Subject: Cantilever welding robot for structural steel

Hello,

We supply equipment to structural steel and bridge shops. They lose welders faster than they can train them, and their work is mostly one-offs, so nobody has time to teach a robot each part. We want a nine-axis cantilever welding robot that finds its own seams. We expect to sell 40 a year. It is a mid-priced machine: cost matters, but a stopped line costs our customers more.

Parts are up to 12 m long, 2 m wide and 1.5 m high, on 0.5 m trestles. The robot must reach the top and both long sides without the part being turned, and cross the 12 m in half a minute. The wire must land within 0.5 mm of the joint. The hand carries 6 kg on an ISO 9409-1-40-4-M6 flange. The vertical axis must carry 500 kg, so that a heavier head can follow later.

Halls give us 18 m of floor length, 8 m under the crane and a floor good for 10 t. Nothing longer than 9 m fits the truck. Supply is 380 V three-phase, 38 kW at most, for a 500 A welding source. Wire comes in 250 kg drums, 500 mm across. The air is full of spatter and grinding dust.

Fitters need permanent access to the high parts to EN ISO 14122. Stop buttons must be in reach at both ends of the line, and nothing may drop when the power fails.

The maker is an ordinary machine builder: cutting, bending, welding, turning, grinding, plastics and painting in house, milling up to 2 m long, and the usual foundries, gear cutters, moulders and component dealers nearby.

Please send us a concept with your reasoning.

Regards,
Purchasing, fabrication equipment

**Design reasoning**

## What a 2 m wide part asks of the reach

I leave a walkway beside the track, so the part lies 1,600 to 3,600 mm from the track's centre. The worst seam is the far lower one, 500 mm above the floor. With the torch at 45°, the wrist centre sits about 550 mm outside and above it.

The arm has links of 770 mm and √(200² + 1,045²) = 1,064 mm, with the shoulder 180 mm off J1. With J1 3,250 mm out and the arm's foot at 2,950 mm, the wrist is √(718² + 1,422²) = 1,593 mm from the shoulder, of 1,834 mm available. The forearm then hangs outside the part, with J3 about 6° inside its limit; a lower foot would pass that limit. The near side is the mirror image.

Travels between switches are 13,500 mm (X), 2,400 mm (Y) and 1,500 mm (Z).

**Governing load case:** a ram of about 410 kg, a 500 kg head and a slide of about 200 kg, all 3,250 mm out. That is 1,110 × 9.81 × 3.25 = 35 kN·m about the track's centre.

## Where the layout is decided

| Choice | Taken | Alternative | Why it loses |
|---|---|---|---|
| Arm | hangs from a ram | stands on the floor carriage | the far face is 3,600 mm away; the arm reaches 2,014 mm |
| Height | ram moves on a fixed boom | whole boom climbs the column | boom 900 kg, slide 200 and head 500: 1,600 × 9.81 = 15.7 kN, against 11 kN from the same drive |
| Boom | closed box, 550 × 590 × 8 | same plates as an open section | torsion constant 2,248 × 8³/3 = 0.38 × 10⁶ mm⁴, against 1,416 × 10⁶ |
| Track guide | profile rails that hold both ways | wheels on rails | the rear rail is pulled up |
| Rail seats | cast in epoxy against a master bar | milled after welding | sections are 7,500 mm long, the mills take 2 m |

**Rear rail.** The rails are 1,040 mm apart. The load takes 34 kN off the rear one and the boom about 11 kN more. Only some 30 kN of weight rests there.

**Boom stiffness.** The ram hangs beside the boom and twists it with about 6.4 kN·m. Over 2,630 mm the box turns 0.15 mrad, or 0.36 mm at the arm's lowest foot. It sags 10,900 × 2,630³ / (3 × 210,000 × 997 × 10⁶) = 0.32 mm. Column and track add to this.

## What each axis needs and gets

Link masses are estimates. The payload's centre is taken 250 mm before the flange.

| Axis | Needs | Gets, continuous |
|---|---|---|
| X | 5.4 t × 1 m/s² = 5.4 kN | 35 N·m × 12 / 0.045 m × 0.9 = 8.4 kN |
| Y | 1,110 kg × 1 m/s² = 1.1 kN | 9.5 kN |
| Z | 910 × 9.81 = 8.9 kN | 11 kN, the reducer's limit |
| J1 | 118 kg·m² × 5 rad/s² = 590 N·m | 950 N·m |
| J2 | 70 kg·m × 9.81 = 690 N·m, arm level | 950 N·m |
| J3 | 22 kg·m × 9.81 = 216 N·m | 325 N·m |
| J4, J5 | 6 × 0.365 × 9.81 = 21 N·m | 72 and 34 N·m |
| J6 | 6 × 0.1 × 9.81 = 6 N·m | 12 N·m |

Y is far stronger than it needs to be. It shares its motor with J1 and J2 and its reducer frame with Z, which saves spares.

X to Z run on module 3 racks. J1 to J3 use cycloidal reducers with angular-contact main bearings, and J4 to J6 use strain wave units with crossed rollers. On the slide, the overhang pulls the upper Y rail with about 2,870 N·m / 0.435 m = 6.6 kN, shared by two size 35 blocks. The X blocks' life has to be checked against the supplier's tables.

## Frame and arm: materials and processes at 40 a year

No press tool pays at this number, so the frame is cut plate and the arm is sand cast.

| Pieces | Material | Process, and what it asks |
|---|---|---|
| Track, pedestal, column, boom, flanges, ribs | S355, 6 to 25 mm | laser, drill, weld; many plates stop 6 to 8 mm inside the next edge, for the fillet |
| Ties, ladder, cage, rail pads, stop posts | S235 | saw, drill, roll, weld |
| Track covers, chain trough, trays | DC01, 2 and 3 mm | laser, brake; inside radius equals thickness |
| Slide plate, arm adapter | S355, 24 mm | laser from 25 mm plate, both faces ground |
| Racks; pinions | C45; 42CrMo4 | teeth cut and hardened |
| Arm base, turret | cast iron | sand cast; 3 mm stock on machined faces |
| Upper arm, elbow, forearm, wrist | A356 | sand cast; light, because J2 and J3 carry them |
| Motor plates of J1 to J3 and J6, gear case, torch holder | 6061-T6 | turn, mill |
| J4 shaft, trunnion, tool flange | C45 | turn |
| Forearm side covers | PA12 | nylon powder printing, 80 a year |
| Torch mount, feeder bracket | phenolic laminate | turn, mill; they insulate the welding current |

Motors, reducers, guides, drag chains, cabinet parts, welding source, cameras, torch and ladder gate are bought.

## Getting power, wire and cables across nine axes

38,000 / (√3 × 380) = 58 A, so the main fuses are 63 A.

Mains, gas and air run in a 200 mm wide chain between the track beams. A trough guides it, and glide rails carry its upper run. Two more chains serve Y and Z.

Inside the arm, twelve leads roll in a U round the J1 reducer. Those for J5 and J6 pass through the hollow J4 shaft in a tube of 22 mm bore. Welding hoses stay outside in hinged rings, with a loop at each of J1 to J3.

The wire drum rides on the carriage. A booster at the column pushes the wire on to the feeder at the elbow.

## Order of building, and service

1. Level the two track sections on 40 M20 anchors, then join and dowel them.
2. Cast the rail seats; fit rails, racks and blocks. Anchor a stop post beyond each end of the track.
3. Set the carriage level and inject epoxy between blocks and pads, so that all six blocks bear. Lay in the X chain and close the track covers.
4. Bolt on the column, then the boom with its rails, then the ladder, then slide and ram with their chains.
5. Set up cabinet, welding source and wire drum. Build the arm joint by joint and hang it under the ram.
6. Fit torch, camera and cables; prove brakes and stops.

Each drive of J1, J2, J3 and J6 is joined on the bench and goes in as one unit of motor, plate and reducer. One pump oils all fourteen blocks and the three pinions.

## Verdict on the brief

| Target | Verdict |
|---|---|
| 12 × 2 × 1.5 m parts, top and both sides | reach met (1,593 of 1,834 mm); collision-free paths to be tested |
| 12 m in 30 s | met: 24 s at 500 mm/s, plus ramps |
| Wire within 0.5 mm | not shown: 0.30 mm of tooth play leaves 0.20 mm for reducers, boom, column, track and camera, and the boom alone sags 0.32 mm under the governing load. The seam camera must correct this; the error budget has to be worked out before release, then tested |
| Finds its own seams | missed on the tallest parts: the wide camera works from 2 m, but with the ram up it is 3,949 − 2,000 = 1,949 mm above their top. It needs a shorter near limit; seam finding is to be tested |
| 6 kg, ISO flange | met: J5 needs 21 of 34 N·m, J6 6 of 12; four M6 on a 40 mm circle |
| 500 kg on Z | met by the drive, 8.9 of 11 kN; the X blocks' life is still to be checked |
| 18 m floor length | met: the carriage sweeps 16.3 m, and the stop posts stand within 17.5 m |
| 8 m height | met: 6,874 mm with the ram up |
| 10 t | to be weighed on the first one: 8.0 t specified; my sum of pieces is nearer 8.5 t, or 9.0 t with a 500 kg head, and the walkway, longer landing and clamps come on top and must be added up before release |
| 9 m transport | met: 7.5 m |
| 380 V, 38 kW | met on estimate: source 500 A × 40 V / 0.85 = 23.5 kW, X to Z at full speed 4.2 / 0.8 = 5.3, arm 3.4, the rest 1, together 33 kW; measure it |
| 250 kg drum, 500 A source | met: the drum shelf's two arms see 258 × 9.81 × 510 / 260,100 = 5 MPa of 355; the source is rated 500 A |
| EN ISO 14122 access | missed in part, see below |
| Stop buttons | met: there is one on a floor post beyond each track end, 1 m up; cabinet and pendant have one each. On the track's end plates they would sit only 250 mm above the floor, too low to hit in a hurry. The carriage overruns the track, so the posts stand 500 mm clear of its deck and drum shelf. The arm can still reach the post at the drum's end, see below |
| Nothing drops | met: the brakes hold 20 × 50 / 0.036 = 27.8 kN on Z, where 8.9 kN hang and the reducer bears 11, 16 × 121 = 1,936 N·m on J2 against 690 and 4 × 121 = 484 N·m on J3 against 216; J4 to J6 ask under 0.3 N·m of theirs |
| Spatter and dust | open: the Y rails lack a cover; the rest is to be tested |
| Mid price | not costed; needs quotes for castings and bought parts |
| Few line stops | not shown: spares and exchange times have to be worked out |

**Trade-offs, and what must still change**

- **Tooth play.** Rack and pinion teeth are each 0.15 mm thin, so a nominal mesh has 0.30 mm of play. The drives can be set closer, and the seam camera must correct the rest.
- **Z brake.** Only the motor's brake holds the ram. Prop it before anyone works beneath. Spring-closed clamps on the Z rails must be able to hold more than the 8.9 kN without that brake; their room and release line have to be worked out.
- **Access.** Rungs at 290 mm and a 1,107 mm guard rail suit the standard. The cage starts 2,494 mm above the deck; one more hoop would bring it down to 1,854 mm, too low to step in under. A self-closing gate shuts the ladder opening and swings only toward the landing. The carriage deck is 471 mm above the floor, with no step up to it. Work on the boom beyond the landing needs a harness. The carriage needs a step of its own, but only 280 mm of the deck's side is free between its end and the X motor, and the step has to reach over the track covers; its place and brackets have to be worked out. The boom needs a railed walkway on its ladder side, whose weight adds to the sag and to the pull on the rear rail. The Y motor sits on the boom's other side, out of reach from there, so the landing must run on across the boom to where the slide can park by the column.
- **Ladder foot.** The X drive's axis lies 375 mm from the track's centre, which puts its motor 5 mm outside the rungs' width. At 330 mm the motor would overlap the rungs by 40 mm, and a fitter climbing down could step on it.
- **Stop posts.** At the drum's end of the track J1 comes within about 1.2 m of the post, and the arm reaches 2,014 mm, so it could hit whoever presses the button. Safety-rated position limits must keep arm and torch away from both posts before release; the drives chosen so far have only safe torque off.
- **Chains.** The X chain hangs free over about 4.5 m in mid-stroke, which its supplier must confirm. The Y chain's bend runs about 430 mm past the boom's tip.
- **Y rails.** They have wipers but no cover. One over rails and rack must be drawn before release.
- **Castings.** Section the first elbow housing and turret at their thick places and look for voids.

I haven't yet drawn the Z clamps, the carriage's step, or the boom's walkway and longer landing into the model that follows. All of them keep people from harm, so I won't release it until they are in.

design.py (build123d, millimetres) builds the pieces and their assembly, and ends with product, the parts list, where each made piece names the folder of its shop programs. Its other words: bodies: what moves as one, the first standing still; joins: how the copies of a body hold; joints: a tree, each at 0 in the pose drawn; stops: copies that meet at the end of a range; couples: gears, screws, belts and cables; cables: drawn only; order: each copy with the way it comes from, and how far; show: about six seconds of the product at work; stands: false if it is held, hung or bolted down; mounted: what a wall, door or bench holds; slings: cloth or cord fast to two bodies; carries: the load of its use; yearly: how many are made in a year; spec: the ratings, loads, sizes and flows of such a product; drives: what moves each axis; tools: tool points with their payload; tolerances: datums, sizes and fits that matter, by piece. Part 1 of 7:

FILE: design.py
"""Nine-axis cantilever welding station: floor track, column, boom, ram and a hanging six-axis arm."""

import math
from bisect import bisect
from collections import namedtuple
from contextlib import contextmanager
from itertools import accumulate

from build123d import *


STEEL, MILD, THIN, IRON, ALLOY, BAR, LAMINATE = "structural steel S355", "mild steel S235", "steel DC01", "cast iron", "aluminium A356", "aluminium 6061-T6", "phenolic laminate"
CREAM, ORANGE, RED, YELLOW, GREY, BLACK = "#ddd5b8 paint", "#d04812 paint", "#c8381e paint", "#dc9c14 paint", "#c4c5c6 paint", "#17181a paint"

# ---------------------------------------------------------------- standards
PITCH = {3: 0.5, 4: 0.7, 5: 0.8, 6: 1, 8: 1.25, 10: 1.5, 12: 1.75, 16: 2, 20: 2.5}  # ISO 261
CLEAR = {3: 3.4, 4: 4.5, 5: 5.5, 6: 6.6, 8: 9, 10: 11, 12: 13.5, 16: 17.5, 20: 22}  # ISO 273
HEAD = {3: (5.5, 2.5), 4: (7, 3), 5: (8.5, 4), 6: (10, 5), 8: (13, 6), 10: (16, 8), 12: (18, 10), 16: (24, 14), 20: (30, 17)}  # ISO 4762: head, key
KEY = {8: (3, 1.2), 14: (5, 2), 19: (6, 2.5), 22: (6, 2.5), 32: (10, 3), 35: (10, 3), 40: (12, 3)}  # DIN 6885: width, height over the shaft
FIT, WIDE_FIT = 0.04, 0.15  # comes off a spigot; the second, off one over 100 across that goes into a casting
PRESS, SHAFT_PRESS = 0.02, 0.01  # a bearing's seat is this much tighter: N7 in a housing, k5 on a shaft
LEAD = 0.5  # lead-in chamfer
WELD_NUT = (18, 8, 7)  # M5: base, barrel, height
SENSOR, SENSOR_PITCH, SENSOR_LENGTH, SENSOR_GAP = 12, 1, 50, 4  # limit sensors look sideways at their dogs, out of the buffers' way
DISTRIBUTOR, DISTRIBUTOR_HOLES = (100, 24, 16), [(-42, 0), (42, 0)]  # meters the oil, one on each travel axis
OILER, OILER_SQUEEZE = 54, 1  # a felt roller on each pinion
HOSE_RING, HOSE_RING_OUT = (56, 44, 26), 50  # outside, bore, width; from its seat to its centre

# Profile rails, screwed down at every hole
Guide = namedtuple("Guide", "width height pitch screw grip sink block_w block_l block_h holes block_screw thread")
GUIDE_45 = Guide(45, 38, 105, 12, 21, 20, 86, 140, 70, 60, 10, 17)
GUIDE_35 = Guide(34, 29, 80, 8, 17, 14, 70, 112, 55, 50, 8, 12)
# The frames are too long for the mill. Once they are welded and straightened, each rail's seat and shoulder are cast on them in steel-filled
# epoxy, against a master bar that is levelled to 0.02 mm a metre
BED, BED_LAND, BED_SHOULDER, CHOCK = 4, 10, 5, 2

# Racks and pinions, module 3
MODULE, RACK_SIDE, RACK_HOLE = 3, 30, 11
RACK_TEETH, Y_RACK_TEETH = 212, 318
RACK_LENGTH = RACK_TEETH * math.pi * MODULE
RACK_LINE = RACK_SIDE - MODULE
RACK_HOLES, LONG_RACK_HOLES = ([first + 360 * k for k in range(count)] for first, count in ((99, 6), (58, 9)))
DOWEL, RACK_DOWELS, LONG_RACK_DOWELS = (10, 40), (279, 1660), (238, 2758)  # the dowels carry the drive's force
BACKLASH = 0.15
Pinion = namedtuple("Pinion", "teeth bore hub length screw")
X_PINION, YZ_PINION = Pinion(30, 40, 64, 60, 12), Pinion(24, 32, 52, 46, 10)
PINION_FACE, WASHER_T = 30, 5

# AC servo motors, each with brake and encoder
Motor = namedtuple("Motor", "frame pilot pilot_h pcd screw shaft shaft_l flange stator brake encoder plug")
MOTOR_5500 = Motor(180, 114.3, 3, 200, 12, 35, 79, 18, 270, 80, 60, 30)
MOTOR_3000 = Motor(130, 110, 5, 145, 8, 22, 57, 12, 190, 45, 40, 19)
MOTOR_2000 = Motor(130, 110, 5, 145, 8, 22, 57, 12, 150, 45, 40, 19)
MOTOR_1000 = Motor(80, 70, 3, 90, 6, 19, 35, 8, 125, 38, 30, 12)
MOTOR_400 = Motor(60, 50, 3, 70, 5, 14, 30, 7, 76, 30, 24, 8)
MOTOR_200 = Motor(60, 50, 3, 70, 5, 14, 30, 7, 54, 28, 22, 8)
MOTOR_100 = Motor(40, 30, 2.5, 46, 4, 8, 25, 5, 56, 24, 18, 4)

# Planetary reducers of the travel axes
Planetary = namedtuple("Planetary", "frame length pilot boss pcd screw reach motor pinion")
X_GEARBOX = Planetary(142, 165, 130, 30, 165, 10, 135, MOTOR_5500, X_PINION)
YZ_GEARBOX = Planetary(115, 150, 110, 22, 130, 8, 82, MOTOR_2000, YZ_PINION)
X_RATIO, Y_RATIO, Z_RATIO = 12, 40, 50

# ---------------------------------------------------------------- track
SECTION, JOINT_X = 7500, 4880
TRACK_ENDS = (JOINT_X - SECTION, JOINT_X + SECTION)
BEAM_OUT, BEAM_IN, BEAM_LOW, BEAM_TOP = 625, 445, 60, 310
SOLE_T, WEB_T, TOP_T, WEB_LAND = 8, 6, 15, 6
X_SEAT = BEAM_TOP + BED
WEB_H = BEAM_TOP - TOP_T - BEAM_LOW - SOLE_T
BEAM_MID, BEAM_ROOM = (BEAM_OUT + BEAM_IN) / 2, BEAM_OUT - BEAM_IN - 2 * (WEB_LAND + WEB_T)
FOOT_PITCH, FOOT_END = 880, 120
FEET = [FOOT_END, *(k * FOOT_PITCH for k in range(1, 9)), SECTION - FOOT_END]  # from the joint
FOOT_W, FOOT_IN, FOOT_OUT, FOOT_T, FOOT_STUD, FOOT_HOLE = 200, 450, 750, 20, 695, 26
FLANGE_NUT = (30, 20, 42, 3)  # DIN 6923 M20: flats, height, flange, its thickness
TIE, TIE_Z = 100, 140
X_RAIL_Y, X_RAIL = 520, SECTION // 2
X_RACK_START, X_RACKS, RACK_LEDGE = TRACK_ENDS[0] + 20, 7, 427
COVER_L, COVER_LOW, COVER_TOP, COVER_IN, SHEET = X_RAIL, 265, 500, 520, 2
COVER_HOLES = [150 + 1150 * k for k in range(4)]
TROUGH_L, TROUGH_H, TROUGH_T, TROUGH_PLAY, TROUGH_GAP, TROUGH_LIP = 2480, 240, 3, 3, 4, (6, 16)  # play: beside the chain; gap: between the two floors; lip: out, up
GLIDE_W, GLIDE_T, GLIDE_END_L, GLIDE_NOSE = 20, 5, 880, (100, 25)  # nose: on, down
SPLICE_L, SPLICE_H, SPLICE_T, SPLICE_Z, SPLICE_HOLES = 340, 80, 20, 215, (45, 125)
SPLICE_DOWELS = [(85, -22), (85, 22)]  # on each side of the joint
END_T, END_HOLES, END_EARTH, DUCT = 25, (120, 240), 110, 90
X_TRAVEL, X_BACK = 13500, 1640
X_OVERRUN = 75  # from switch to buffer: 5 t stop from 500 mm/s in 47 mm on the brake, and run 10 mm before it closes
X_RANGE = (-X_BACK, X_TRAVEL + 2 * X_OVERRUN - X_BACK)
X_BUFFER, X_BUFFER_Y, X_BUFFER_Z = (80, 100, 12), 395, 260  # diameter, length, stud

# ---------------------------------------------------------------- X carriage
PLATE = 25  # deck and flanges
GROUND = 24  # Y carriage and arm adapter: cut from the same plate, and ground on both faces
X_BLOCKS, PAD_H = (-460, 90, 270), 60
DECK_LOW = X_SEAT + GUIDE_45.block_h + CHOCK + PAD_H
DECK_TOP = DECK_LOW + PLATE
DECK_X, DECK_Y, NOSE_X, NOSE_Y = 520, 575, -1270, (-525, 495)
X_DRIVE, DRIVE_PLATE, DRIVE_PLATE_T, DRIVE_PLATE_HOLES = (-900, -375), 260, 20, 105  # the motor stands beside the rungs' width
X_RACK_BACK = X_DRIVE[1] - MODULE * X_PINION.teeth / 2 - RACK_LINE
LUG_T, LIMIT_CAM = 20, (150, 25)  # length, side
X_LUGS = (TRACK_ENDS[0] + X_BUFFER[1] - X_RANGE[0], TRACK_ENDS[1] - X_BUFFER[1] - X_RANGE[1] - LUG_T)
COLUMN_X, COLUMN_Y, COLUMN_LEAN, WALL = 500, 450, 110, 10
SEAT_Z, FLANGE_X, FLANGE_Y = 890, 590, 540
PEDESTAL_H, PEDESTAL_HOLE, PEDESTAL_HOLE_Z = SEAT_Z - PLATE - DECK_TOP, 155, 660
SEAT_BOLTS = [*((x, s * 497) for x in (-540, -330, -110, 110, 330, 540) for s in (-1, 1)), *((s * 547, y) for y in (-245, 0, 245) for s in (-1, 1))]
FRAME_DOWEL, SEAT_DOWELS = (16, 50), [(547, 410), (-547, -410)]  # reamed through both flanges once the axes are squared
SHELF_Z, SHELF_X, SHELF_Y, SHELF_T, SHELF_ARMS = 935, (-800, 720), (570, 1190), 10, (-400, 400)
DRUM_X, DRUM_Z, DRUM_D, DRUM_H, HOOD_H, DRUM_ARMS = 1010, 820, 500, 840, 350, (-200, 200)
CABINET_AT, CABINET, CABINET_FEET = (-420, 890, SHELF_Z), (600, 500, 995), (250, 200)
WELDER_AT, WELDER, COOLER_H, WELDER_FEET = (330, 870, SHELF_Z), (640, 320, 520), 280, (250, 175)
SHELF_EARTH = (-190, 980)
PUMP_AT, STAND_X, STAND_LEGS, STAND_H = (-740, 345, DECK_TOP), -1220, (210, 460), 560  # pump, air unit and stand keep beside the way to the ladder

# ---------------------------------------------------------------- column
COLUMN_LOW, BOOM_LOW = SEAT_Z + PLATE, 4500
COLUMN_H = BOOM_LOW - 2 * PLATE - COLUMN_LOW
LEAN = math.atan(COLUMN_LEAN / COLUMN_H)
LAND = 8  # a wall stands this far inside the edge of the plate that it is welded to
COLUMN_IN = COLUMN_Y - WALL
HEAD_X, HEAD_Y = (-590, 440), 620
HEAD_RIBS, HEAD_RIB_H = [-390 + 223 * k for k in range(4)], 510
HEAD_BOLTS = [*((x, s * 560) for x in (-470, -335, 395) for s in (-1, 1)), *((-548, y) for y in (-480, -320, -200, -60, 60, 270, 480)), *((403, y) for y in (-270, 0, 270))]
HEAD_DOWELS = [(-548, 375), (395, -480)]
FOOT_RIBS_X, FOOT_RIBS_Y, FOOT_RIB_H = (-420, -220, 220, 420), (-340, -150, 150, 340), 535
DIAPHRAGMS = (1130, 2300)  # over the column's foot
LADDER_PORTS, RAM_PORTS = (1585, 2650, 3680), [1740 + 590 * k for k in range(5)]
PORT, DISC, DISC_PCD, DISC_T = 130, 175, 154, 2
PENDANT_AT, CLEANER_AT = (-220, 1450), (-400, 2060)
HOOK_X, HOOK_Z, HOOK_W, SPARE_FIXINGS = -345, 1606, 40, [(225, 1725), (290, 1725)]
BOOSTER_AT, WIRE_Z = (670, -170, CLEANER_AT[1]), 2200

# ---------------------------------------------------------------- boom
BOOM_X, BOOM_H, BOOM_TIP, BOOM_TAIL, BOOM_T, BOOM_END_T = 275, 590, -3600, 950, 8, 12
BOOM_TOP = BOOM_LOW + BOOM_H
BOOM_SPAN = (BOOM_TIP + BOOM_END_T, BOOM_TAIL - BOOM_END_T)
BOOM_IN, BOOM_MID = BOOM_X - BOOM_T, BOOM_LOW + BOOM_H / 2
BOOM_DISCS, BOOM_OPENING = [*(-940 - 440 * k for k in range(6)), -3425, 5, 600], -520
BOOM_FAR_DISCS = (700, 275, 5, -265)
BOOM_RIBS, BOOM_RIB_H = (-400, -130, 140, 410), 480
EYES, BOOM_EXIT = (850, -1060), (-100, -1850)
BOOM_DIAPHRAGMS = (*EYES, 450, -400, -1600, -2480, -2920)  # one under each lifting eye
PAD_BAR = 16  # the flats under the Y and Z rails and racks
PAD_T = PAD_BAR + BED
Y_RAIL_Z, Y_RAIL_SPAN = (4555, 4990), (-3580, -500)
Y_PADS = ((BOOM_LOW + 5, 100), (BOOM_TOP - 145, 140))  # lower edge, height
Y_RACK_START, Y_RACK_BACK = -3480, 5055
TAIL_X, TAIL_L, TAIL_H, TAIL_T = (-720, 620), 470, 880, 4
TAIL_BOLTS = [(x, z) for x in (-200, 200) for z in (BOOM_LOW + 80, BOOM_MID, BOOM_TOP - 80)]
POSTS, POST, POST_Z, RAIL_Z = [-890 - 528 * k for k in range(6)], 35, 5045, 5245

# ---------------------------------------------------------------- ladder
LADDER_X, LADDER_Y, LADDER_W, STILE, LADDER_LOW, LADDER_TOP = -730, -45, 510, 40, 705, 6220
STILES = (LADDER_Y - LADDER_W / 2, LADDER_Y + LADDER_W / 2)
HOOPS, HOOP_X, HOOP_R, HOOP_T, HOOP_H, HOOP_BEND = [2990 + 640 * k for k in range(6)], -1040, 362.5, 5, 50, 30
STRAPS, STRAP = (-122, -75, -25, 25, 75, 122), (40, 4)
STAYS, TOP_STAY, STAY_PAD_T, STAY_HOLES = (1780, 2770, 3760), 4620, 10, 38
GUARD_X, GUARD_RAILS, PLATFORM_T, PLATFORM_LAP = -315, (5690, 6190), 8, 80
PLATFORM_TOP, TOE_H, TOE_T = BOOM_TOP + PLATFORM_T, 100, 5
RUNG, RUNG_PITCH, RUNG_COUNT = 30, 290, 16
RUNGS = sorted(PLATFORM_TOP - RUNG / 2 - RUNG_PITCH * k for k in range(RUNG_COUNT))  # the last is level with the platform

# ---------------------------------------------------------------- Y carriage and ram
RAM_Y, Y_TRAVEL, Y_INNER = -2160, 2400, -850
OVERRUN = 15  # from switch to buffer: Y and Z stop from 150 mm/s in 6 mm
Y_RANGE = (Y_INNER - Y_TRAVEL - OVERRUN - RAM_Y, Y_INNER + OVERRUN - RAM_Y)
CARRIAGE_X = BOOM_X + PAD_T + GUIDE_35.block_h
CARRIAGE_FACE = CARRIAGE_X + GROUND
CARRIAGE_W, CARRIAGE_Z, SKIRT_W = 345, (4390, 4515, 5390), 185
Y_BLOCKS, Z_BLOCKS, Z_RAIL_Y = (-210, 210), (4470, 5080), 100
Y_DRIVE, Z_DRIVE = (270, Y_RACK_BACK + RACK_LINE + MODULE * YZ_PINION.teeth / 2), (0, 5250)
Z_RACK_BACK = Z_DRIVE[0] - MODULE * YZ_PINION.teeth / 2 - RACK_LINE
BUFFER, STOP_T, STOP_Z, Y_STOP_Y, Z_STOP_Y, DOG = (40, 40, 8), 25, 4790, -240, 175, (58, 124)
STOP_REACH = STOP_T / 2 + BUFFER[1]
SWITCH_REACH = STOP_REACH + OVERRUN
RAM, RAM_T, RAM_L = 290, 8, 2900
RAM_FACE = CARRIAGE_FACE + GUIDE_35.block_h + PAD_T
RAM_X = RAM_FACE + RAM / 2
ARM_Z, Z_TRAVEL, Z_LOWEST = 2705, 1500, 2400
Z_RANGE = (Z_LOWEST - OVERRUN - ARM_Z, Z_LOWEST + Z_TRAVEL + OVERRUN - ARM_Z)
RAM_LOW = ARM_Z + GROUND + PLATE
Z_RAIL_SPAN, Z_RACK_START = (3160, 5560), 3640
ARM_X, ADAPTER, ADAPTER_BOLTS, ARM_BOLTS = RAM_X + 70, 480, 212, 160
ARM_DOWEL, ADAPTER_DOWELS, ARM_DOWELS = (12, 40), [(212, -212), (-150, 212)], [(110, 165), (-110, -165)]  # from the J1 axis
RAM_DISC_Z, BELLOWS_LOW, BELLOWS_W, BELLOWS_FOLDS = 3060, RAM_LOW + 3, 350, 36

# Drag chains: outside width, height, link pitch, bend radius
Chain = namedtuple("Chain", "width height pitch radius")
X_CHAIN, YZ_CHAIN = Chain(200, 70, 110, 200), Chain(156, 55, 80, 165)
X_CHAIN_LOW, X_CHAIN_ENDS, X_CHAIN_BEND, X_CHAIN_SAG = TIE_Z + TIE / 2 + TROUGH_T, (JOINT_X + 200, 580), 6650, 200
X_CHAIN_REST = (4300, 2700)
Y_CHAIN_X, Y_CHAIN_ENDS, Y_CHAIN_BEND, Y_CHAIN_R = -100, (-2000, RAM_Y - 200), -3330, 125
Z_CHAIN_Y, Z_CHAIN_ENDS, Z_CHAIN_BEND = -235, (5420, 3170), 5640
Z_CHAIN_X = CARRIAGE_FACE + 3 + YZ_CHAIN.height / 2

# ---------------------------------------------------------------- arm, upright: x forward, z from its foot
SHOULDER_X, SHOULDER_Z, UPPER_ARM, ELBOW_OFFSET, FOREARM, WRIST = 180, 480, 770, 200, 1045, 115
POSE = (-87, -35, 33, 0, -85, -40)
ARM_RANGES = ((-165, 165), (-80, 145), (-145, 75), (-190, 190), (-130, 130), (-220, 220))

# Cycloidal and strain wave reducers
Reducer = namedtuple("Reducer", "d flange barrel spigot height pcd count screw out out_pcd out_count out_screw hub cup mouth pin")  # hub, cup: the input's diameter and top; mouth: the output's bore
BIG_GEAR = Reducer(222, 20, 188, 5, 62, 204, 16, 8, 160, 120, 10, 12, 40, 58, 37, (10, 30))
ELBOW_GEAR = Reducer(159, 18, 128, 4, 50, 144, 12, 6, 108, 80, 8, 10, 32, 46, 29, (8, 30))
ROLL_GEAR = Reducer(142, 12, 120, 5, 48, 132, 12, 5, 104, 60, 8, 6, 80, 30, 37, (8, 30))
BEND_GEAR = Reducer(90, 8, 68, 0, 27, 79, 6, 4, 56, 32, 8, 6, 50, 13, 15, None)
FLANGE_GEAR = Reducer(76, 7, 57, 2, 24, 66, 6, 4, 48, 40, 8, 3, 42, 15, 0, None)
CORD, GROOVE_W, GROOVE_T, OUTPUT_SEAL = 1.5, 2, 1.2, 57  # O-rings, squeezed by a fifth; the one round a cycloidal reducer's open centre
CLAMP_RING_T = 5  # steel under the screws that bear on aluminium
STOCK = 3  # on the machined faces of castings
ARM_RATIOS = (121, 121, 121, 50, 80, 50)
Cartridge = namedtuple("Cartridge", "gear motor plate bore spigot recess port")  # motor, plate and reducer go in as one; port: from the axis to the grease inlet and outlet
BIG_DRIVE = Cartridge(BIG_GEAR, MOTOR_2000, 15, 176, 5, 5, 77)
ELBOW_DRIVE = Cartridge(ELBOW_GEAR, MOTOR_1000, 12, 116, 4, 5, 48)
FLANGE_DRIVE = Cartridge(FLANGE_GEAR, MOTOR_100, 8, 56, 3, 3, None)

BASE_D, BASE_FOOT, BASE_FOOT_T, BASE_H, BASE_WALL, BASE_DUCT = 350, 380, 22, 172, 10, (-205, 190, 150)  # duct: face, width, height
TURRET_LOW, TURRET_FLOOR, SHOULDER_FACE, SHOULDER_R = 176, 24, -75, 142
LINK_Y = SHOULDER_FACE - BIG_DRIVE.plate - BIG_GEAR.height  # both reducer faces of the upper arm
BASE_SEAT = TURRET_LOW - BIG_DRIVE.plate - BIG_GEAR.height
WEB = 18  # under the screws of a cycloidal reducer's output
PIN_DEPTH = 14  # of the clocking pin in a reducer's output
HARNESS_R, HARNESS_HOLE, MOAT_Z = 135, 40, 14  # the harness rolls in a moat round the J1 reducer
ELBOW_FACE, ELBOW_FRONT, ELBOW_REAR = LINK_Y + ELBOW_DRIVE.plate + ELBOW_GEAR.height, 205, -85
ROLL_MODULE, ROLL_TEETH, ROLL_FACE = 1.5, (30, 48), 12
ROLL_CENTRES = ROLL_MODULE * sum(ROLL_TEETH) / 2
ROLL_SHAFT, ROLL_BAR, ROLL_BORE, ROLL_FLAT, ROLL_BEARING = 35, 38, 28, 16.5, (55, 10)  # bearing 6907
GUARD_TUBE, GUARD_BEARING = (25, 22), (37, 7)  # bearing 6805, whose seals close the gear case
CASE_T, CASE_POCKET, CASE_W, CASE_Z = 42, 28, 100, (-100, 55)
CASE_HOLES = [(y, z) for y in (-41, 41) for z in (-88, 42)]
CASE_PIN, CASE_PINS, CASE_PORTS = (6, 16), [(-42, -23), (42, -23)], [(-16, 27), (16, 27)]  # the dowels set the gears' centre distance
ROLL_OUT = ELBOW_FRONT + ROLL_GEAR.height
NECK_X, NECK_FLANGE, NECK_T, NECK_PCD, NECK_BORE = ROLL_OUT + 16, 144, 14, 124, 76
CHEEK_IN, CHEEK_OUT, FORK_DEPTH, WRIST_HALF, WRIST_NOSE = 41, 54, 122, 38, 72
BELT_TEETH, BELT_PITCH, BELT_CENTRES, BELT_Y, BELT_W = (24, 30), 5, 182.4, 76, 9  # belt 500-5M
BEND_MOTOR_X, BEND_PLATE_T = FOREARM - BELT_CENTRES, 6
TRUNNION, TRUNNION_BORE, TRUNNION_SEAT, TRUNNION_PCD, TRUNNION_BEARING = 35, 24, 48, 60, (47, 7)  # bearing 6807
WRIST_WEB, WRIST_ACCESS, WRIST_ACCESS_Z = 8, 40, 44  # under the J5 output's screws; the J6 motor is plugged in through the access hole
SIDE_COVER_HOLES = [(793, 0), (965, -41), (965, 41)]
TOOL_PCD, TOOL_D, TOOL_BORE = 40, 50, 25  # ISO 9409-1-40-4-M6
MOUNT_T, SENSOR_L, HOLDER, TORCH_D, TORCH_STRAIGHT, TORCH_BEND, TORCH_END = 18, 72, (64, 60), 36, 465, 32, 105


# ================================================================ modelling helpers
X, Y, Z = Vector(1, 0, 0), Vector(0, 1, 0), Vector(0, 0, 1)
ON_BASE, HANGING = (Align.CENTER, Align.CENTER, Align.MIN), (Align.CENTER, Align.CENTER, Align.MAX)


def face_at(origin, normal=Z, along=None):
    """A plane with that normal. Its x lies along X, or along Y if the normal is X."""
    return Plane(origin, x_dir=along or (Y if abs(Vector(normal).X) > 0.9 else X), z_dir=normal)


def top(z):
    return Plane.XY.offset(z)


def under(z):
    return face_at((0, 0, z), -Z)


def rect(x0, x1, y0, y1):
    return [(x0, y0), (x1, y0), (x1, y1), (x0, y1)]


def grid(xs, ys):
    return [(x, y) for x in xs for y in ys]


def square(half_x, half_y=None, about=(0, 0)):
    return grid((about[0] - half_x, about[0] + half_x), (about[1] - (half_y or half_x), about[1] + (half_y or half_x)))


def polar(r, degrees, about=(0, 0)):
    return about[0] + r * math.cos(math.radians(degrees)), about[1] + r * math.sin(math.radians(degrees))


def ring(pcd, count, start=None, about=(0, 0)):
    return [polar(pcd / 2, (180 / count if start is None else start) + 360 * k / count, about) for k in range(count)]


def profile(points, radius=0, on=Plane.XY):
    """A sketch of straight lines, its corners rounded."""
    with BuildSketch(on) as sketch:
        anticlockwise = sum(a[0] * b[1] - b[0] * a[1] for a, b in zip(points, [*points[1:], points[0]])) > 0
        Polygon(*(points if anticlockwise else points[::-1]), align=None)
        if radius:
            fillet(sketch.vertices(), radius)
    return sketch.sketch


def block(x0, x1, y0, y1, z0, z1, radius=0, mode=Mode.ADD):
    extrude(profile(rect(x0, x1, y0, y1), radius, top(z0)), z1 - z0, dir=Z, mode=mode)


def boss(d, height, points=((0, 0),), on=Plane.XY):
    with Locations(*(Location(on) * Pos(*p) for p in points)):
        Cylinder(d / 2, height, align=ON_BASE)


def holes(d, points, depth, on):
    with Locations(*(Location(on) * Pos(*p) for p in points)):
        Cylinder(d / 2, depth, align=HANGING, mode=Mode.SUBTRACT)


def bore(d, spot, depth, on):
    """A seat with its lead-in."""
    holes(d, [spot], depth, on)
    with Locations(Location(on) * Pos(*spot)):
        Cone(d / 2 - LEAD, d / 2 + LEAD, 2 * LEAD, align=HANGING, mode=Mode.SUBTRACT)


def tapped(size, points, depth, on):
    """Blind threads, drilled two pitches deeper."""
    holes(size, points, depth, on)
    holes(core_drill(size), points, depth + 2 * PITCH[size], on)


def reamed(d, points, depth, on):
    """Blind dowel holes, drilled 2 deeper."""
    holes(d, points, depth, on)
    holes(d - 0.2, points, depth + 2, on)


def core_drill(size):
    return round(size - PITCH[size] + 0.01, 1)


def female(size, points, depth, on):
    """The tapped holes of a bought piece, for the list of pieces."""
    return [{"male": False, "d": size, "pitch": PITCH[size], "from": list(on.from_local_coords((*p, 0))), "to": list(on.from_local_coords((*p, -depth)))} for p in points]


def male(size, z0, z1, pitch=None):
    return [{"male": True, "d": size, "pitch": pitch or PITCH[size], "from": [0, 0, z0], "to": [0, 0, z1]}]


def plate(outline, thickness, *drilled, windows=(), radius=0):
    """A cut plate on z = 0. drilled: (diameter, points); windows: (x0, x1, y0, y1, corner radius)."""
    with BuildPart() as part:
        extrude(profile(outline, radius), thickness, dir=Z)
        for *sides, corner in windows:
            block(*sides, 0, thickness, corner, Mode.SUBTRACT)
        for d, points in drilled:
            holes(d, points, thickness, top(thickness))
    return part.part


def disc(d, thickness, *drilled):
    with BuildPart() as part:
        boss(d, thickness)
        for hole, points in drilled:
            holes(hole, points, thickness, top(thickness))
    return part.part


def flat_bar(length, width, thickness, *drilled):
    """A sawn flat along x, lying on z = 0."""
    return plate(rect(0, length, -width / 2, width / 2), thickness, *drilled)


def box_tube(length, width, height, wall, *drilled, vent=True):
    """A sawn hollow section along x. drilled: (diameter, points, plane) through one wall; the vent lets the air out in welding."""
    with BuildPart() as part:
        with BuildSketch(Plane.YZ):
            RectangleRounded(width, height, 1.5 * wall)
            RectangleRounded(width - 2 * wall, height - 2 * wall, 0.5 * wall, mode=Mode.SUBTRACT)
        extrude(amount=length)
        for d, points, on in drilled:
            holes(d, points, wall, on)
        if vent:
            holes(3.5, [(length / 2, 0)], wall, under(-height / 2))
    return part.part


def folded(points, thickness, length, *drilled, slots=()):
    """Sheet bent along x, inside radius one thickness. points: its mid-line (y, z); drilled: (diameter, points, plane); slots: (length, width, points, plane)."""
    with BuildPart() as part:
        extrude(Plane.YZ * Face(Wire(fold_outline(points, thickness))), length, dir=X)
        for d, spots, on in drilled:
            holes(d, spots, thickness, on)
        for long, wide, spots, on in slots:
            with BuildSketch(on):
                with Locations(*spots):
                    SlotOverall(long, wide, rotation=90)
            extrude(amount=-thickness, mode=Mode.SUBTRACT)
    return part.part


def fold_outline(points, thickness, radius=None):
    """The edges round a strip whose mid-line runs through the points, with bends of that mid radius."""
    radius, points, sides = radius or 1.5 * thickness, [Vector(*p) for p in points], []
    for side in (thickness / 2, -thickness / 2):
        left = lambda a, b: Z.cross((b - a).normalized()) * side
        edges, start = [], points[0] + left(*points[:2])
        first = start
        for a, b, c in zip(points, points[1:], points[2:]):
            u, v = (b - a).normalized(), (c - b).normalized()
            back = radius * math.tan(math.radians(u.get_angle(v)) / 2)
            enter, leave = b - u * back + left(a, b), b + v * back + left(b, c)
            edges += [Edge.make_line(start, enter), Edge.make_tangent_arc(enter, u, leave)]
            start = leave
        last = points[-1] + left(*points[-2:])
        sides.append((first, last, [*edges, Edge.make_line(start, last)]))
    return [*sides[0][2], *sides[1][2], Edge.make_line(sides[0][0], sides[1][0]), Edge.make_line(sides[0][1], sides[1][1])]


def steps_outline(steps, inward, lead=LEAD):
    """The points (r, z) along steps (diameter, z from, z to), their outer corners chamfered."""
    points, way = [], -1 if inward else 1
    for k, (d, z0, z1) in enumerate(steps):
        r = d / 2
        cut = lambda other: d > 0 and lead and (not 0 <= other < len(steps) or way * (d - steps[other][0]) > 2 * lead)
        points += [(r - way * lead, z0), (r, z0 + lead)] if cut(k - 1) else [(r, z0)]
        points += [(r, z1 - lead), (r - way * lead, z1)] if cut(k + 1) else [(r, z1)]
    return points


def turn(outside, inside=None, lead=LEAD, mode=Mode.ADD):
    """Revolves steps (diameter, z from, z to) about z."""
    inside = inside or [(0, outside[0][1], outside[-1][2])]
    revolve(profile([*steps_outline(outside, False, lead), *steps_outline(inside, True, lead)[::-1]], on=Plane.XZ), Axis.Z, mode=mode)


def sleeve(outer, inner, z0, z1, lead=0):
    with BuildPart() as part:
        turn([(outer, z0, z1)], [(inner, z0, z1)], lead)
    return part.part


def key(shaft, z0, z1):
    block(shaft / 4, shaft / 2 + KEY[shaft][1], -KEY[shaft][0] / 2, KEY[shaft][0] / 2, z0, z1)


def keyway(shaft, z0, z1):
    block(0, shaft / 2 + KEY[shaft][1] + 0.3, -KEY[shaft][0] / 2, KEY[shaft][0] / 2, z0, z1, mode=Mode.SUBTRACT)


def involute_wheel(module, teeth, backlash, on=Plane.XY):
    """The outline of a 20 degree spur gear, with a tooth on +x."""
    pitch, pressure = module * teeth / 2, math.radians(20)
    base, tip, root = pitch * math.cos(pressure), pitch + module, pitch - 1.25 * module
    involute = lambda r: math.tan(a := math.acos(min(base / r, 1))) - a
    half = lambda r: math.degrees((math.pi * module / 2 - backlash) / (2 * pitch) + involute(pitch) - involute(r))
    low, step, edges = max(base, root), 360 / teeth, []
    radii = [low + (tip - low) * (k / 5) ** 1.5 for k in range(6)]
    for k in range(teeth):
        for side in (-1, 1):
            edges.append(Edge.make_spline([Vector(*polar(r, k * step + side * half(r))) for r in radii]))
            if root < base:
                edges.append(Edge.make_line(polar(root, k * step + side * half(base)), polar(base, k * step + side * half(base))))
        edges.append(Edge.make_three_point_arc(*(polar(tip, k * step + s * half(tip)) for s in (-1, 0, 1))))
        edges.append(Edge.make_three_point_arc(*(polar(root, k * step + a) for a in (half(low), step / 2, step - half(low)))))
    return on * Face(Wire(edges))


# ================================================================ standard parts
def socket_head(key_size, depth, z):
    with BuildSketch(top(z)) as hexagon:
        RegularPolygon(key_size / 2, 6, major_radius=False)
    extrude(hexagon.sketch, -depth, mode=Mode.SUBTRACT)


def make_cap_screw(size, length):
    with BuildPart() as screw:
        turn([(size, -length, 0), (HEAD[size][0], 0, size)], lead=0)
        socket_head(HEAD[size][1], 0.55 * size, size)
    return screw.part


def make_button_screw(size, length):
    with BuildPart() as screw:
        revolve(profile([(0, -length), (size / 2, -length), (size / 2, 0), (0.875 * size, 0), (0.875 * size, 0.1 * size), (0.7 * size, 0.38 * size), (0.4 * size, 0.55 * size), (0, 0.55 * size)], on=Plane.XZ), Axis.Z)
        socket_head(0.62 * size, 0.35 * size, 0.55 * size)
    return screw.part


def make_set_screw(size, length):
    with BuildPart() as screw:
        boss(size, length, on=top(-length))
        socket_head(size / 2, 0.4 * size, 0)
    return screw.part


def make_hexagon_bolt(size, length):
    with BuildPart() as bolt:
        with BuildSketch():
            RegularPolygon(0.75 * size, 6, major_radius=False)
        extrude(amount=0.625 * size)
        boss(size, length, on=top(-length))
    return bolt.part


def make_nut(size, flats, height):
    with BuildPart() as nut:
        with BuildSketch():
            RegularPolygon(flats / 2, 6, major_radius=False)
            Circle(size / 2, mode=Mode.SUBTRACT)
        extrude(amount=height)
    return nut.part


def make_flange_nut():
    flats, height, flange, flange_t = FLANGE_NUT
    with BuildPart() as nut:
        add(make_nut(20, flats, height))
        turn([(flange, 0, flange_t)], [(20, 0, flange_t)], 0)
    return nut.part


def make_weld_nut():
    base, barrel, height = WELD_NUT
    with BuildPart() as nut:
        turn([(base, 0, 1.5), (barrel, 1.5, height)], [(5, 0, height)], 0)
    return nut.part


def make_dowel(d, length):
    with BuildPart() as pin:
        turn([(d, 0, length)])
    return pin.part


def make_o_ring(inside):
    with BuildPart() as o_ring:
        Torus((inside + CORD) / 2, CORD / 2)
    return o_ring.part


def make_grease_nipple():
    """DIN 71412 A, M6."""
    with BuildPart() as nipple:
        with BuildSketch():
            RegularPolygon(3.5, 6, major_radius=False)
        extrude(amount=3)
        turn([(6, -5.5, 0), (4.5, 0, 6.5), (6.5, 6.5, 10.5)])
    return nipple.part


def rail_holes(guide, length):
    count = int((length - 40) // guide.pitch) + 1
    return [length / 2 + (k - (count - 1) / 2) * guide.pitch for k in range(count)]


def rail_section(guide, play=0):
    w, h = guide.width / 2 + play, guide.height + play
    half = [(w, 0), (w, 0.25 * h), (w - 5, 0.25 * h + 5), (w - 5, 0.7 * h - 5), (w, 0.7 * h), (w, h - 3), (w - 3, h)]
    return [*half, *((-y, z) for y, z in half[::-1])]


def make_rail(guide, length, share=1):
    """The share of a rail of that length, from its first end."""
    with BuildPart() as rail:
        extrude(profile(rail_section(guide), on=Plane.YZ), share * length, dir=X)
        spots = grid([x for x in rail_holes(guide, length) if x < share * length], [0])
        holes(CLEAR[guide.screw], spots, guide.height, top(guide.height))
        holes(guide.sink, spots, guide.height - guide.grip, top(guide.height))
    return rail.part


def make_rail_bed(guide, length, fixings):
    """Its shoulder lies toward +y."""
    with BuildPart() as bed:
        half = guide.width / 2
        add(flat_bar(length, guide.width + 2 * BED_LAND, BED, (CLEAR[guide.screw], grid(fixings, [0]))))
        block(0, length, half, half + BED_LAND, BED, BED + BED_SHOULDER)
    return bed.part


def make_guide_block(guide):
    """A steel body between two end caps with wipers."""
    with BuildPart() as carriage:
        w, l = guide.block_w / 2, guide.block_l / 2
        block(-0.72 * l, 0.72 * l, -w, w, 9, guide.block_h)
        block(-l, l, 1 - w, w - 1, 9, guide.block_h - 8)
        extrude(profile(rail_section(guide, 0.04), on=Plane.YZ), l, both=True, mode=Mode.SUBTRACT)
        holes(guide.block_screw, square(guide.holes / 2), guide.thread, top(guide.block_h))
    return carriage.part


def make_buffer(d, length, stud):
    with BuildPart() as buffer:
        revolve(profile([(0, -1.25 * stud), (stud / 2, -1.25 * stud), (stud / 2, 0), (d / 2, 0), (d / 2, 0.8 * length), (0.4 * d, length), (0, length)], on=Plane.XZ), Axis.Z)
    return buffer.part


def make_grommet(hole, inside, length):
    """Drawn free: its wall is squeezed by a tenth in the hole."""
    with BuildPart() as grommet:
        turn([(hole + (hole - inside) / 10, -length, 0), (hole + 8, 0, 3)], [(inside, -length, 3)])
    return grommet.part


def make_window_grommet(width, height, radius, length):
    with BuildPart() as grommet:
        for grow, z0, z1, mode in ((0.4, -length, 0, Mode.ADD), (4, 0, 3, Mode.ADD), (-4, -length, 3, Mode.SUBTRACT)):
            block(-width / 2 - grow, width / 2 + grow, -height / 2 - grow, height / 2 + grow, z0, z1, radius + grow, mode)
    return grommet.part


def make_entry_seal(hole, length, ports):
    """A split rubber plug that seals and grips each cable. ports: (x, y, diameter)."""
    with BuildPart() as seal:
        turn([(hole + 0.8, -length, 0), (hole + 12, 0, 6)])
        for x, y, d in ports:
            holes(d, [(x, y)], length + 6, top(6))
    return seal.part


def make_distributor():
    length, width, height = DISTRIBUTOR
    return plate(rect(-length / 2, length / 2, -width / 2, width / 2), height, (CLEAR[6], DISTRIBUTOR_HOLES), radius=2)


def make_oiler(stem):
    """It stands on z = 0, and the oil comes in through its stem."""
    with BuildPart() as oiler:
        turn([(8, -12, 0), (14, 0, stem), (OILER, stem, stem + PINION_FACE)])
    return oiler.part


def oiler_offset(pinion):
    return MODULE * (pinion.teeth + 2) / 2 + OILER / 2 - OILER_SQUEEZE


def make_hose_holder():
    """A hinged ring on a stud; the hoses slide and turn in it along x."""
    outside, inside, width = HOSE_RING
    with BuildPart() as holder:
        turn([(8, -12, 0), (16, 0, HOSE_RING_OUT - inside / 2 - 1)])
        boss(outside, width, on=face_at((-width / 2, 0, HOSE_RING_OUT), X))
        holes(inside, [(0, 0)], width, face_at((width / 2, 0, HOSE_RING_OUT), X))
    return holder.part


def make_earth_stud():
    with BuildPart() as stud:
        add(make_hexagon_bolt(8, 9))
        boss(18, 4, on=top(5))
        boss(8, 16)
    return stud.part


def make_limit_sensor():
    """Its sensing face lies on z = 0."""
    with BuildPart() as sensor:
        boss(SENSOR, SENSOR_LENGTH)
    return sensor.part


def motor_section(motor, z, size=None):
    """A square whose corners are cut away for the flange screws."""
    half = (size or motor.frame) / 2
    near = min((motor.pcd - HEAD[motor.screw][0]) / 2 - 1, half) * math.sqrt(2) - half
    return profile([(half, -near), (half, near), (near, half), (-near, half), (-half, near), (-half, -near), (-near, -half), (near, -half)], on=top(z))


def motor_length(motor):
    return motor.stator + motor.brake + motor.encoder


def make_stator(motor):
    """Flange on z = 0, shaft toward +z, power socket toward +y."""
    with BuildPart() as case:
        half = motor.frame / 2
        block(-half, half, -half, half, -motor.flange, 0, 0.17 * motor.frame)
        extrude(motor_section(motor, -motor.stator), motor.stator - motor.flange, dir=Z)
        boss(motor.pilot - FIT, motor.pilot_h)
        block(-0.3 * half, 0.3 * half, 0, half + motor.plug, -motor.stator, 0.6 * half - motor.stator)
        holes(CLEAR[motor.screw], ring(motor.pcd, 4), motor.flange, top(0))
        holes(motor.shaft + 0.06, [(0, 0)], motor.stator + motor.pilot_h, top(motor.pilot_h))
        holes(0.55 * motor.frame + 1, [(0, 0)], 0.7 * motor.stator + 0.2, top(0.1 - 0.18 * motor.stator))
    return case.part


def make_rotor(motor):
    with BuildPart() as rotor:
        end = -motor.stator - motor.brake
        turn([(motor.shaft / 2, end - motor.encoder / 2, end), (motor.shaft, end, -0.88 * motor.stator), (0.55 * motor.frame, -0.88 * motor.stator, -0.18 * motor.stator), (motor.shaft, -0.18 * motor.stator, motor.shaft_l)], lead=0)
        key(motor.shaft, 0.4 * motor.shaft_l, motor.shaft_l - 2)
    return rotor.part


def make_brake(motor):
    with BuildPart() as brake:
        extrude(motor_section(motor, -motor.stator - motor.brake, 0.97 * motor.frame), motor.brake, dir=Z)
        holes(motor.shaft + 0.4, [(0, 0)], motor.brake, top(-motor.stator))
    return brake.part


def make_encoder(motor):
    with BuildPart() as encoder:
        end = -motor.stator - motor.brake
        turn([(0.8 * motor.frame, end - motor.encoder, end)], lead=0.04 * motor.frame)
        block(-0.1 * motor.frame, 0.1 * motor.frame, 0, motor.frame / 2, end - 0.8 * motor.encoder, end - 0.2 * motor.encoder)
        holes(motor.shaft / 2 + 0.4, [(0, 0)], motor.encoder / 2 + 1, top(end))
    return encoder.part


def make_gearbox_case(box):
    """Output flange on z = 0, the motor's flange on z = -length."""
    with BuildPart() as case:
        half, wide = box.frame / 2, box.motor.frame / 2
        block(-half, half, -half, half, -24, 0, 14)
        boss(box.frame, box.length, on=top(-box.length))
        block(-wide, wide, -wide, wide, -box.length, 40 - box.length, 18)
        boss(box.pilot, box.boss)
        holes(box.motor.pilot, [(0, 0)], box.motor.pilot_h + 2, under(-box.length))
        holes(box.motor.shaft + 10, [(0, 0)], 10, under(-box.length))
        holes(box.motor.shaft + 20.1, [(0, 0)], 80.1, under(9.9 - box.length))
        holes(0.7 * box.frame + 0.1, [(0, 0)], box.length - 99.9, top(-10))
        holes(box.pinion.bore + 10.1, [(0, 0)], box.boss + 10, top(box.boss))
        holes(box.screw, ring(box.pcd, 4), 22, top(0))
        holes(box.motor.screw, ring(box.motor.pcd, 4), 26, under(-box.length))
    return case.part


def make_gearbox_output(box):
    """Planet carrier and keyed shaft."""
    with BuildPart() as shaft:
        seat = box.reach - box.pinion.length
        turn([(0.7 * box.frame, 90 - box.length, -10.1), (box.pinion.bore + 10, -10.1, seat), (box.pinion.bore - 0.02, seat, box.reach - 1)], lead=0)
        key(box.pinion.bore, seat + 3, box.reach - 4)
        holes(box.pinion.screw, [(0, 0)], 28, top(box.reach - 1))
    return shaft.part


def make_gearbox_input(box):
    """Clamping hub and sun gear."""
    with BuildPart() as hub:
        turn([(box.motor.shaft + 20, 10 - box.length, 89.5 - box.length)], lead=0)
        holes(box.motor.shaft, [(0, 0)], box.motor.shaft_l + 1, under(-box.length))
        keyway(box.motor.shaft, -box.length, box.motor.shaft_l + 1 - box.length)
    return hub.part


def reducer_levels(gear):
    """From the back: a main bearing, the toothed ring, a main bearing, the seal. Then the case's bore."""
    low, high = -gear.spigot, gear.height - 7
    return [low + f * (high - low) for f in (0, 0.22, 0.6, 0.82, 1)], (gear.out + gear.barrel) / 2


def make_reducer_case(gear):
    """Its flange stands on z = 0, and the output faces +z."""
    (low, a, b, _, high), race = reducer_levels(gear)
    with BuildPart() as case:
        outside = [(gear.barrel - FIT, low, 0), (gear.d, 0, gear.flange), (gear.barrel - FIT, gear.flange, high)]
        turn(outside[low == 0:], [(race, low, a), (gear.out - 2, a, b), (race, b, high)], 0)
        holes(CLEAR[gear.screw], ring(gear.pcd, gear.count), gear.flange, top(gear.flange))
    return case.part


def make_reducer_bearing(gear):
    (low, a, *_), race = reducer_levels(gear)
    return sleeve(race, gear.out + 0.02, 0, a - low, 0.3)

def make_reducer_seal(gear):
    """Its lip is drawn free, into the output that it presses on."""
    (*_, c, high), race = reducer_levels(gear)
    with BuildPart() as seal:
        r, shaft = race / 2, gear.out / 2
        wall, middle = (r - shaft) / 3, (c + high) / 2
        revolve(profile([(r, c), (r, high), (shaft + wall / 2, high), (shaft - 0.38 * wall, middle), (shaft + wall / 2, c), (shaft + wall, c), (shaft + wall, middle), (r - wall, middle), (r - wall, c)], on=Plane.XZ), Axis.Z)
    return seal.part


def output_pin(gear):
    return [(gear.out_pcd / 2, 0)]


def make_diamond_pin(d, length):
    """Pressed into a reducer's output. Its head is relieved toward the axis and away from it, so that it only clocks the link, which the pilot centres."""
    with BuildPart() as pin:
        turn([(d, 0, PIN_DEPTH)])
        with BuildSketch(top(PIN_DEPTH)):
            Circle((d - FIT) / 2)
            Polygon((0.4 * d, 0), (0, 0.8 * d), (-0.4 * d, 0), (0, -0.8 * d), mode=Mode.INTERSECT)
        extrude(amount=length - PIN_DEPTH)
        chamfer(pin.edges().group_by(Axis.Z)[-1], LEAD)
    return pin.part


def make_reducer_output(gear):
    (low, a, b, *_), _ = reducer_levels(gear)
    with BuildPart() as output:
        back = low + 0.5 * bool(low)
        turn([(gear.out - FIT, back, a - 0.05), (gear.out - 2.4, a - 0.05, b + 0.05), (gear.out - FIT, b + 0.05, gear.height)],
             [(gear.mouth or gear.hub - 3, back, low + 2), (gear.hub + 0.06, low + 2, gear.cup), (gear.mouth, gear.cup, gear.height)], 0)
        holes(gear.out_screw, ring(gear.out_pcd, gear.out_count), 2 * gear.out_screw + 1, top(gear.height))
        if gear.pin:
            holes(gear.pin[0], output_pin(gear), PIN_DEPTH, top(gear.height))
    return output.part


def make_reducer_input(gear, shaft):
    """Input gear or wave generator, keyed to the motor's shaft."""
    with BuildPart() as hub:
        add(sleeve(gear.hub, shaft, 2.1 - gear.spigot, gear.cup - 0.1))
        keyway(shaft, -gear.spigot, gear.height)
    return hub.part


# ================================================================ bookkeeping of copies, joins and order
PLACES, BODIES, JOINS, STEPS = {}, {"track": []}, [], [[]]
WORLD = Location()


def at(x, y, z, normal=Z, along=None):
    return Location(face_at((x, y, z), normal, along))


def point(frame, *p):
    return [round(v, 3) for v in (frame * Pos(*p)).position]


def way_of(frame, direction):
    return [round(v, 6) for v in (frame * Pos(Vector(direction))).position - frame.position]


def place(piece, body, places, frame=WORLD):
    """Copies of a piece on a body; gives their names."""
    names = []
    for spot in places if isinstance(places, list) else [places]:
        PLACES.setdefault(piece, []).append(frame * spot)
        names.append(f"{piece}-{len(PLACES[piece])}")
    BODIES.setdefault(body, []).extend(names)
    return names


def step(names, way, travel, frame=WORLD, **words):
    STEPS[-1].append({"put": list(names), **({"from": way_of(frame, way), "travel": travel} if STEPS[-1] and "in_place" not in words and "path" not in words else {}), **words})


def put(piece, body, places, way=Z, travel=60, to=(), how="weld", frame=WORLD, singly=False):
    """Places the copies, brings them in from that way, and joins each to the copies in to."""
    names = place(piece, body, places, frame)
    for batch in [[n] for n in names] if singly else [names]:
        step(batch, way, travel, frame)
    JOINS.extend([n, other, how] for n in names for other in to)
    return names


def screws(size, length, body, points, frame, kind="Screw", sideways=None, lift=5):
    """Screws whose heads bear on the frame's xy plane, driven from its +z. Under an overhang each comes in along sideways(x, y)."""
    name = f"{kind} M{size}x{length}" + ", thread lock" * (size <= 12)  # medium strength; the larger ones are locked by their preload
    if not sideways:
        return put(name, body, [Pos(*p) for p in points], Z, length + lift, frame=frame)
    for p in points:
        STEPS[-1].append({"put": place(name, body, Pos(*p), frame), "path": [way_of(frame, Z * (length + lift)), way_of(frame, sideways(*p))]})


def pour(piece, body, places, seats):
    """Epoxy that is cast in place, each copy on its seat."""
    for name, seat in zip(place(piece, body, places), seats):
        step([name], Z, 0, in_place="poured")
        JOINS.append([name, seat, "glue"])


def dowels(size, body, points, frame, seats):
    """Dowels (diameter, length) driven in from the frame's +z until they are flush with its xy plane."""
    put(f"Dowel {size[0]}x{size[1]}", body, [Pos(*p, -size[1]) for p in points], Z, size[1] + 5, seats, "press", frame)


def dowel_rack(rack, body, fixings, frame, seats):
    """Dowels through a rack that lies at frame, reamed together with its seats once the mesh is set."""
    for x, seat in zip(fixings, seats):
        put("Rack dowel", body, Pos(x, RACK_HOLE, RACK_SIDE - DOWEL[1]), Z, DOWEL[1] + 5, [rack, seat], "press", frame)


def fit_sensor(body, face, out, wall):
    """A limit sensor with its face at that point, screwed in from the way out, and its lock nut so far from the face."""
    frame = at(*face, out)
    put("Limit sensor", body, WORLD, Z, SENSOR_LENGTH, frame=frame)
    put("Sensor lock nut", body, Pos(0, 0, wall), Z, 30, frame=frame)


def fit_distributor(body, frame):
    put("Oil distributor", body, WORLD, travel=20, frame=frame)
    screws(6, 25, body, DISTRIBUTOR_HOLES, frame * Pos(0, 0, DISTRIBUTOR[2]), "Button screw")


@contextmanager
def aside(name, way=Z, travel=100, frame=WORLD, **words):
    """What is built aside, and then put in as one."""
    STEPS.append([])
    yield
    inner = STEPS.pop()
    STEPS[-1].append({"group": name, "steps": inner})
    step(["@" + name], way, travel, frame, **words)


def copies(name, piece):
    return [spot * piece for spot in PLACES[name]]


def fit_motor(size, motor, body, rotor_body, frame, length):
    """A servo motor against the frame's xy plane, from -z, and its four screws."""
    case = [place(f"{part} {size}", body, WORLD, frame)[0] for part in ("Motor stator", "Motor brake", "Motor encoder")]
    rotor = place(f"Motor rotor {size}", rotor_body, WORLD, frame)[0]
    step([*case, rotor], -Z, motor.shaft_l + 10, frame)
    screws(motor.screw, length, body, ring(motor.pcd, 4), frame * Location(under(-motor.flange)))


# ================================================================ track
X_RAIL_HOLES = sorted((x + X_RAIL / 2) % X_RAIL for x in rail_holes(GUIDE_45, X_RAIL))  # along a top plate: the rails are staggered by half a length, so one bridges the sections' joint
QUARTERS = [TRACK_ENDS[0] + k * X_RAIL for k in range(4)]  # plates and covers start here
X_RACK_HOLES = [X_RACK_START + k * RACK_LENGTH + x for k in range(X_RACKS) for x in RACK_HOLES]
X_RACK_DOWELS = [X_RACK_START + k * RACK_LENGTH + x for k in range(X_RACKS) for x in RACK_DOWELS]
COVER_LINE = [(BEAM_OUT + SHEET / 2, COVER_LOW), (BEAM_OUT + SHEET / 2, COVER_TOP - SHEET / 2), (COVER_IN, COVER_TOP - SHEET / 2)]
TROUGH_HALF, GLIDE_TOP = X_CHAIN.width / 2 + TROUGH_PLAY, X_CHAIN_LOW + 2 * X_CHAIN.radius - X_CHAIN_SAG
TROUGH_WALL = TROUGH_HALF + TROUGH_T / 2
TROUGH_LINE = [(TROUGH_GAP / 2, TROUGH_T / 2), (TROUGH_WALL, TROUGH_T / 2), (TROUGH_WALL, TROUGH_H - TROUGH_LIP[1]), (TROUGH_WALL + TROUGH_LIP[0], TROUGH_H)]
GLIDE_END_LINE = [(0, GLIDE_T / 2), (GLIDE_END_L, GLIDE_T / 2), (GLIDE_END_L + GLIDE_NOSE[0], GLIDE_T / 2 - GLIDE_NOSE[1])]
CHAIN_HOLE = 50  # from a drag chain's end
X_CHAIN_HOLES, SUPPLY_Z = grid([X_CHAIN_ENDS[0] + CHAIN_HOLE], (-60, 60)), X_CHAIN_LOW + 50
X_SENSOR_Y, X_SENSOR_Z, X_SENSOR_X = BEAM_IN - SENSOR_GAP, BEAM_TOP + 13, (X_LUGS[0] + LUG_T + 60, X_LUGS[1] - 60)
END_STOP_AT, GUARD_SOCKET_AT = (0, 1000), (-95, 250)  # across and up: a stop button on its post, and on an end plate the socket for the cell's gates
STOP_POST_W, STOP_POST_WALL, STOP_POST_TOP, STOP_FOOT = 100, 6, 1070, (200, 12, 75)  # foot: side, thickness, its screws from the middle
STOP_POST_Y, STOP_LEAD_Y = -480, -600
STOP_POST_X = (X_RANGE[0] + NOSE_X - 550, X_RANGE[1] + DRUM_X + DRUM_D / 2 + 20 + 550)  # 500 clear of the deck and the drum shelf
END_STOP_HOLES, GUARD_SOCKET_HOLES = ([(y, z + s * pitch / 2) for s in (-1, 1)] for (y, z), pitch in ((END_STOP_AT, 92), (GUARD_SOCKET_AT, 82)))


def make_beam_sole():
    return flat_bar(X_RAIL, BEAM_OUT - BEAM_IN, SOLE_T)


def make_beam_web():
    return plate(rect(0, X_RAIL, 0, WEB_H), WEB_T)


def make_beam_diaphragm():
    """Carries the rail's load to a foot."""
    return plate(rect(-BEAM_ROOM / 2, BEAM_ROOM / 2, 0, WEB_H), WEB_T)


def beam_top(side, inner, rack_holes=()):
    with BuildPart() as part:
        block(0, X_RAIL, *sorted((side * inner, side * BEAM_OUT)), 0, TOP_T)
        holes(GUIDE_45.screw, grid(X_RAIL_HOLES, [side * X_RAIL_Y]), TOP_T, top(TOP_T))
        for d, spots in rack_holes:
            holes(d, grid([x for x in spots if 0 < x < X_RAIL], [X_RACK_BACK + RACK_HOLE]), TOP_T, top(TOP_T))
        tapped(6, grid(COVER_HOLES, [0]), 12, face_at((0, side * BEAM_OUT, TOP_T / 2), side * Y))
    return part.part


def make_rear_beam_top():
    return beam_top(1, BEAM_IN)


def rack_beam_top(quarter):
    return beam_top(-1, RACK_LEDGE, [(d, [x - QUARTERS[quarter] for x in spots]) for d, spots in ((8, X_RACK_HOLES), (DOWEL[0], X_RACK_DOWELS))])


def make_rack_beam_top_a():
    return rack_beam_top(0)


def make_rack_beam_top_b():
    return rack_beam_top(1)


def make_rack_beam_top_c():
    return rack_beam_top(2)


def make_rack_beam_top_d():
    return rack_beam_top(3)


def make_beam_cap():
    return plate(rect(-BEAM_ROOM / 2, BEAM_ROOM / 2, 0, WEB_H), TOP_T, (12, [(0, z - BEAM_LOW - SOLE_T) for z in END_HOLES]))


def make_cross_tie():
    return box_tube(2 * (BEAM_IN + WEB_LAND), TIE, TIE, 4)


def make_foot_plate():
    return plate(rect(-FOOT_W / 2, FOOT_W / 2, FOOT_IN - FOOT_STUD, FOOT_OUT - FOOT_STUD), FOOT_T, (FOOT_HOLE, [(0, 0)]), radius=10)


def foot_rib(height):
    reach = FOOT_OUT - BEAM_OUT - LAND
    return plate([(0, 0), (reach, 0), (reach, 20), (10, height), (-WEB_LAND, height), (-WEB_LAND, SOLE_T + 8), (0, SOLE_T + 2)], 10)


def make_foot_rib():
    return foot_rib(150)


def make_low_foot_rib():
    return foot_rib(SPLICE_Z - SPLICE_H / 2 - BEAM_LOW - 10)


def make_splice_pad():
    return flat_bar(sum(SPLICE_HOLES) - 10, SPLICE_H, SPLICE_T, (12, [(x - 5, 0) for x in SPLICE_HOLES]), (DOWEL[0], [(x - 5, z) for x, z in SPLICE_DOWELS]))


def make_splice_plate():
    return flat_bar(SPLICE_L, SPLICE_H, SPLICE_T, (CLEAR[12], [(SPLICE_L / 2 + s * x, 0) for x in SPLICE_HOLES for s in (-1, 1)]), (DOWEL[0], [(SPLICE_L / 2 + s * x, z) for x, z in SPLICE_DOWELS for s in (-1, 1)]))


def end_plate(notch, buffer_side, *drilled):
    corners = rect(-BEAM_OUT, BEAM_OUT, BEAM_LOW, BEAM_TOP + 10)
    return plate([*corners[:3], *notch, corners[3]], END_T, (CLEAR[12], grid((-BEAM_MID, BEAM_MID), END_HOLES)), (X_BUFFER[2], [(buffer_side * X_BUFFER_Y, X_BUFFER_Z)]), (8, [(0, END_EARTH)]), *drilled)


def make_supply_end_plate():
    return end_plate([], -1, (DUCT, [(0, SUPPLY_Z)]), (6, GUARD_SOCKET_HOLES))


def make_chain_end_plate():
    half, low, high = X_CHAIN.width / 2 + 20, TIE_Z + TIE / 2, BEAM_TOP + 10
    return end_plate([(half, high), (half, low), (-half, low), (-half, high)], 1)


def make_stop_post():
    return box_tube(STOP_POST_TOP - STOP_FOOT[1], STOP_POST_W, STOP_POST_W, STOP_POST_WALL, (6, [(z - STOP_FOOT[1], y) for y, z in END_STOP_HOLES], face_at((0, -STOP_POST_W / 2, 0), -Y)), vent=False)


def make_stop_post_foot():
    side, thickness, screw = STOP_FOOT
    return plate(rect(-side / 2, side / 2, -side / 2, side / 2), thickness, (CLEAR[12], square(screw)), radius=10)


def make_limit_cam():
    return flat_bar(LIMIT_CAM[0], LIMIT_CAM[1], LIMIT_CAM[1])


def make_track_cover():
    return folded(COVER_LINE, SHEET, COVER_L, (CLEAR[6] + 1, grid(COVER_HOLES, [0]), face_at((0, BEAM_OUT + SHEET, BEAM_TOP - TOP_T / 2), Y)))


def make_chain_trough():
    """One side of the trough that guides both runs of the chain; turned round, it is the other side."""
    x, y = X_CHAIN_HOLES[1]
    return folded(TROUGH_LINE, TROUGH_T, TROUGH_L, (CLEAR[5], grid((x - JOINT_X, TROUGH_L + JOINT_X - x), [y]), top(TROUGH_T)))


def make_glide_rail():
    """The chain's upper run slides on it. Stitch-welded from below; its top is dressed flush at the butts and masked in painting."""
    return flat_bar(TROUGH_L, GLIDE_W, GLIDE_T)
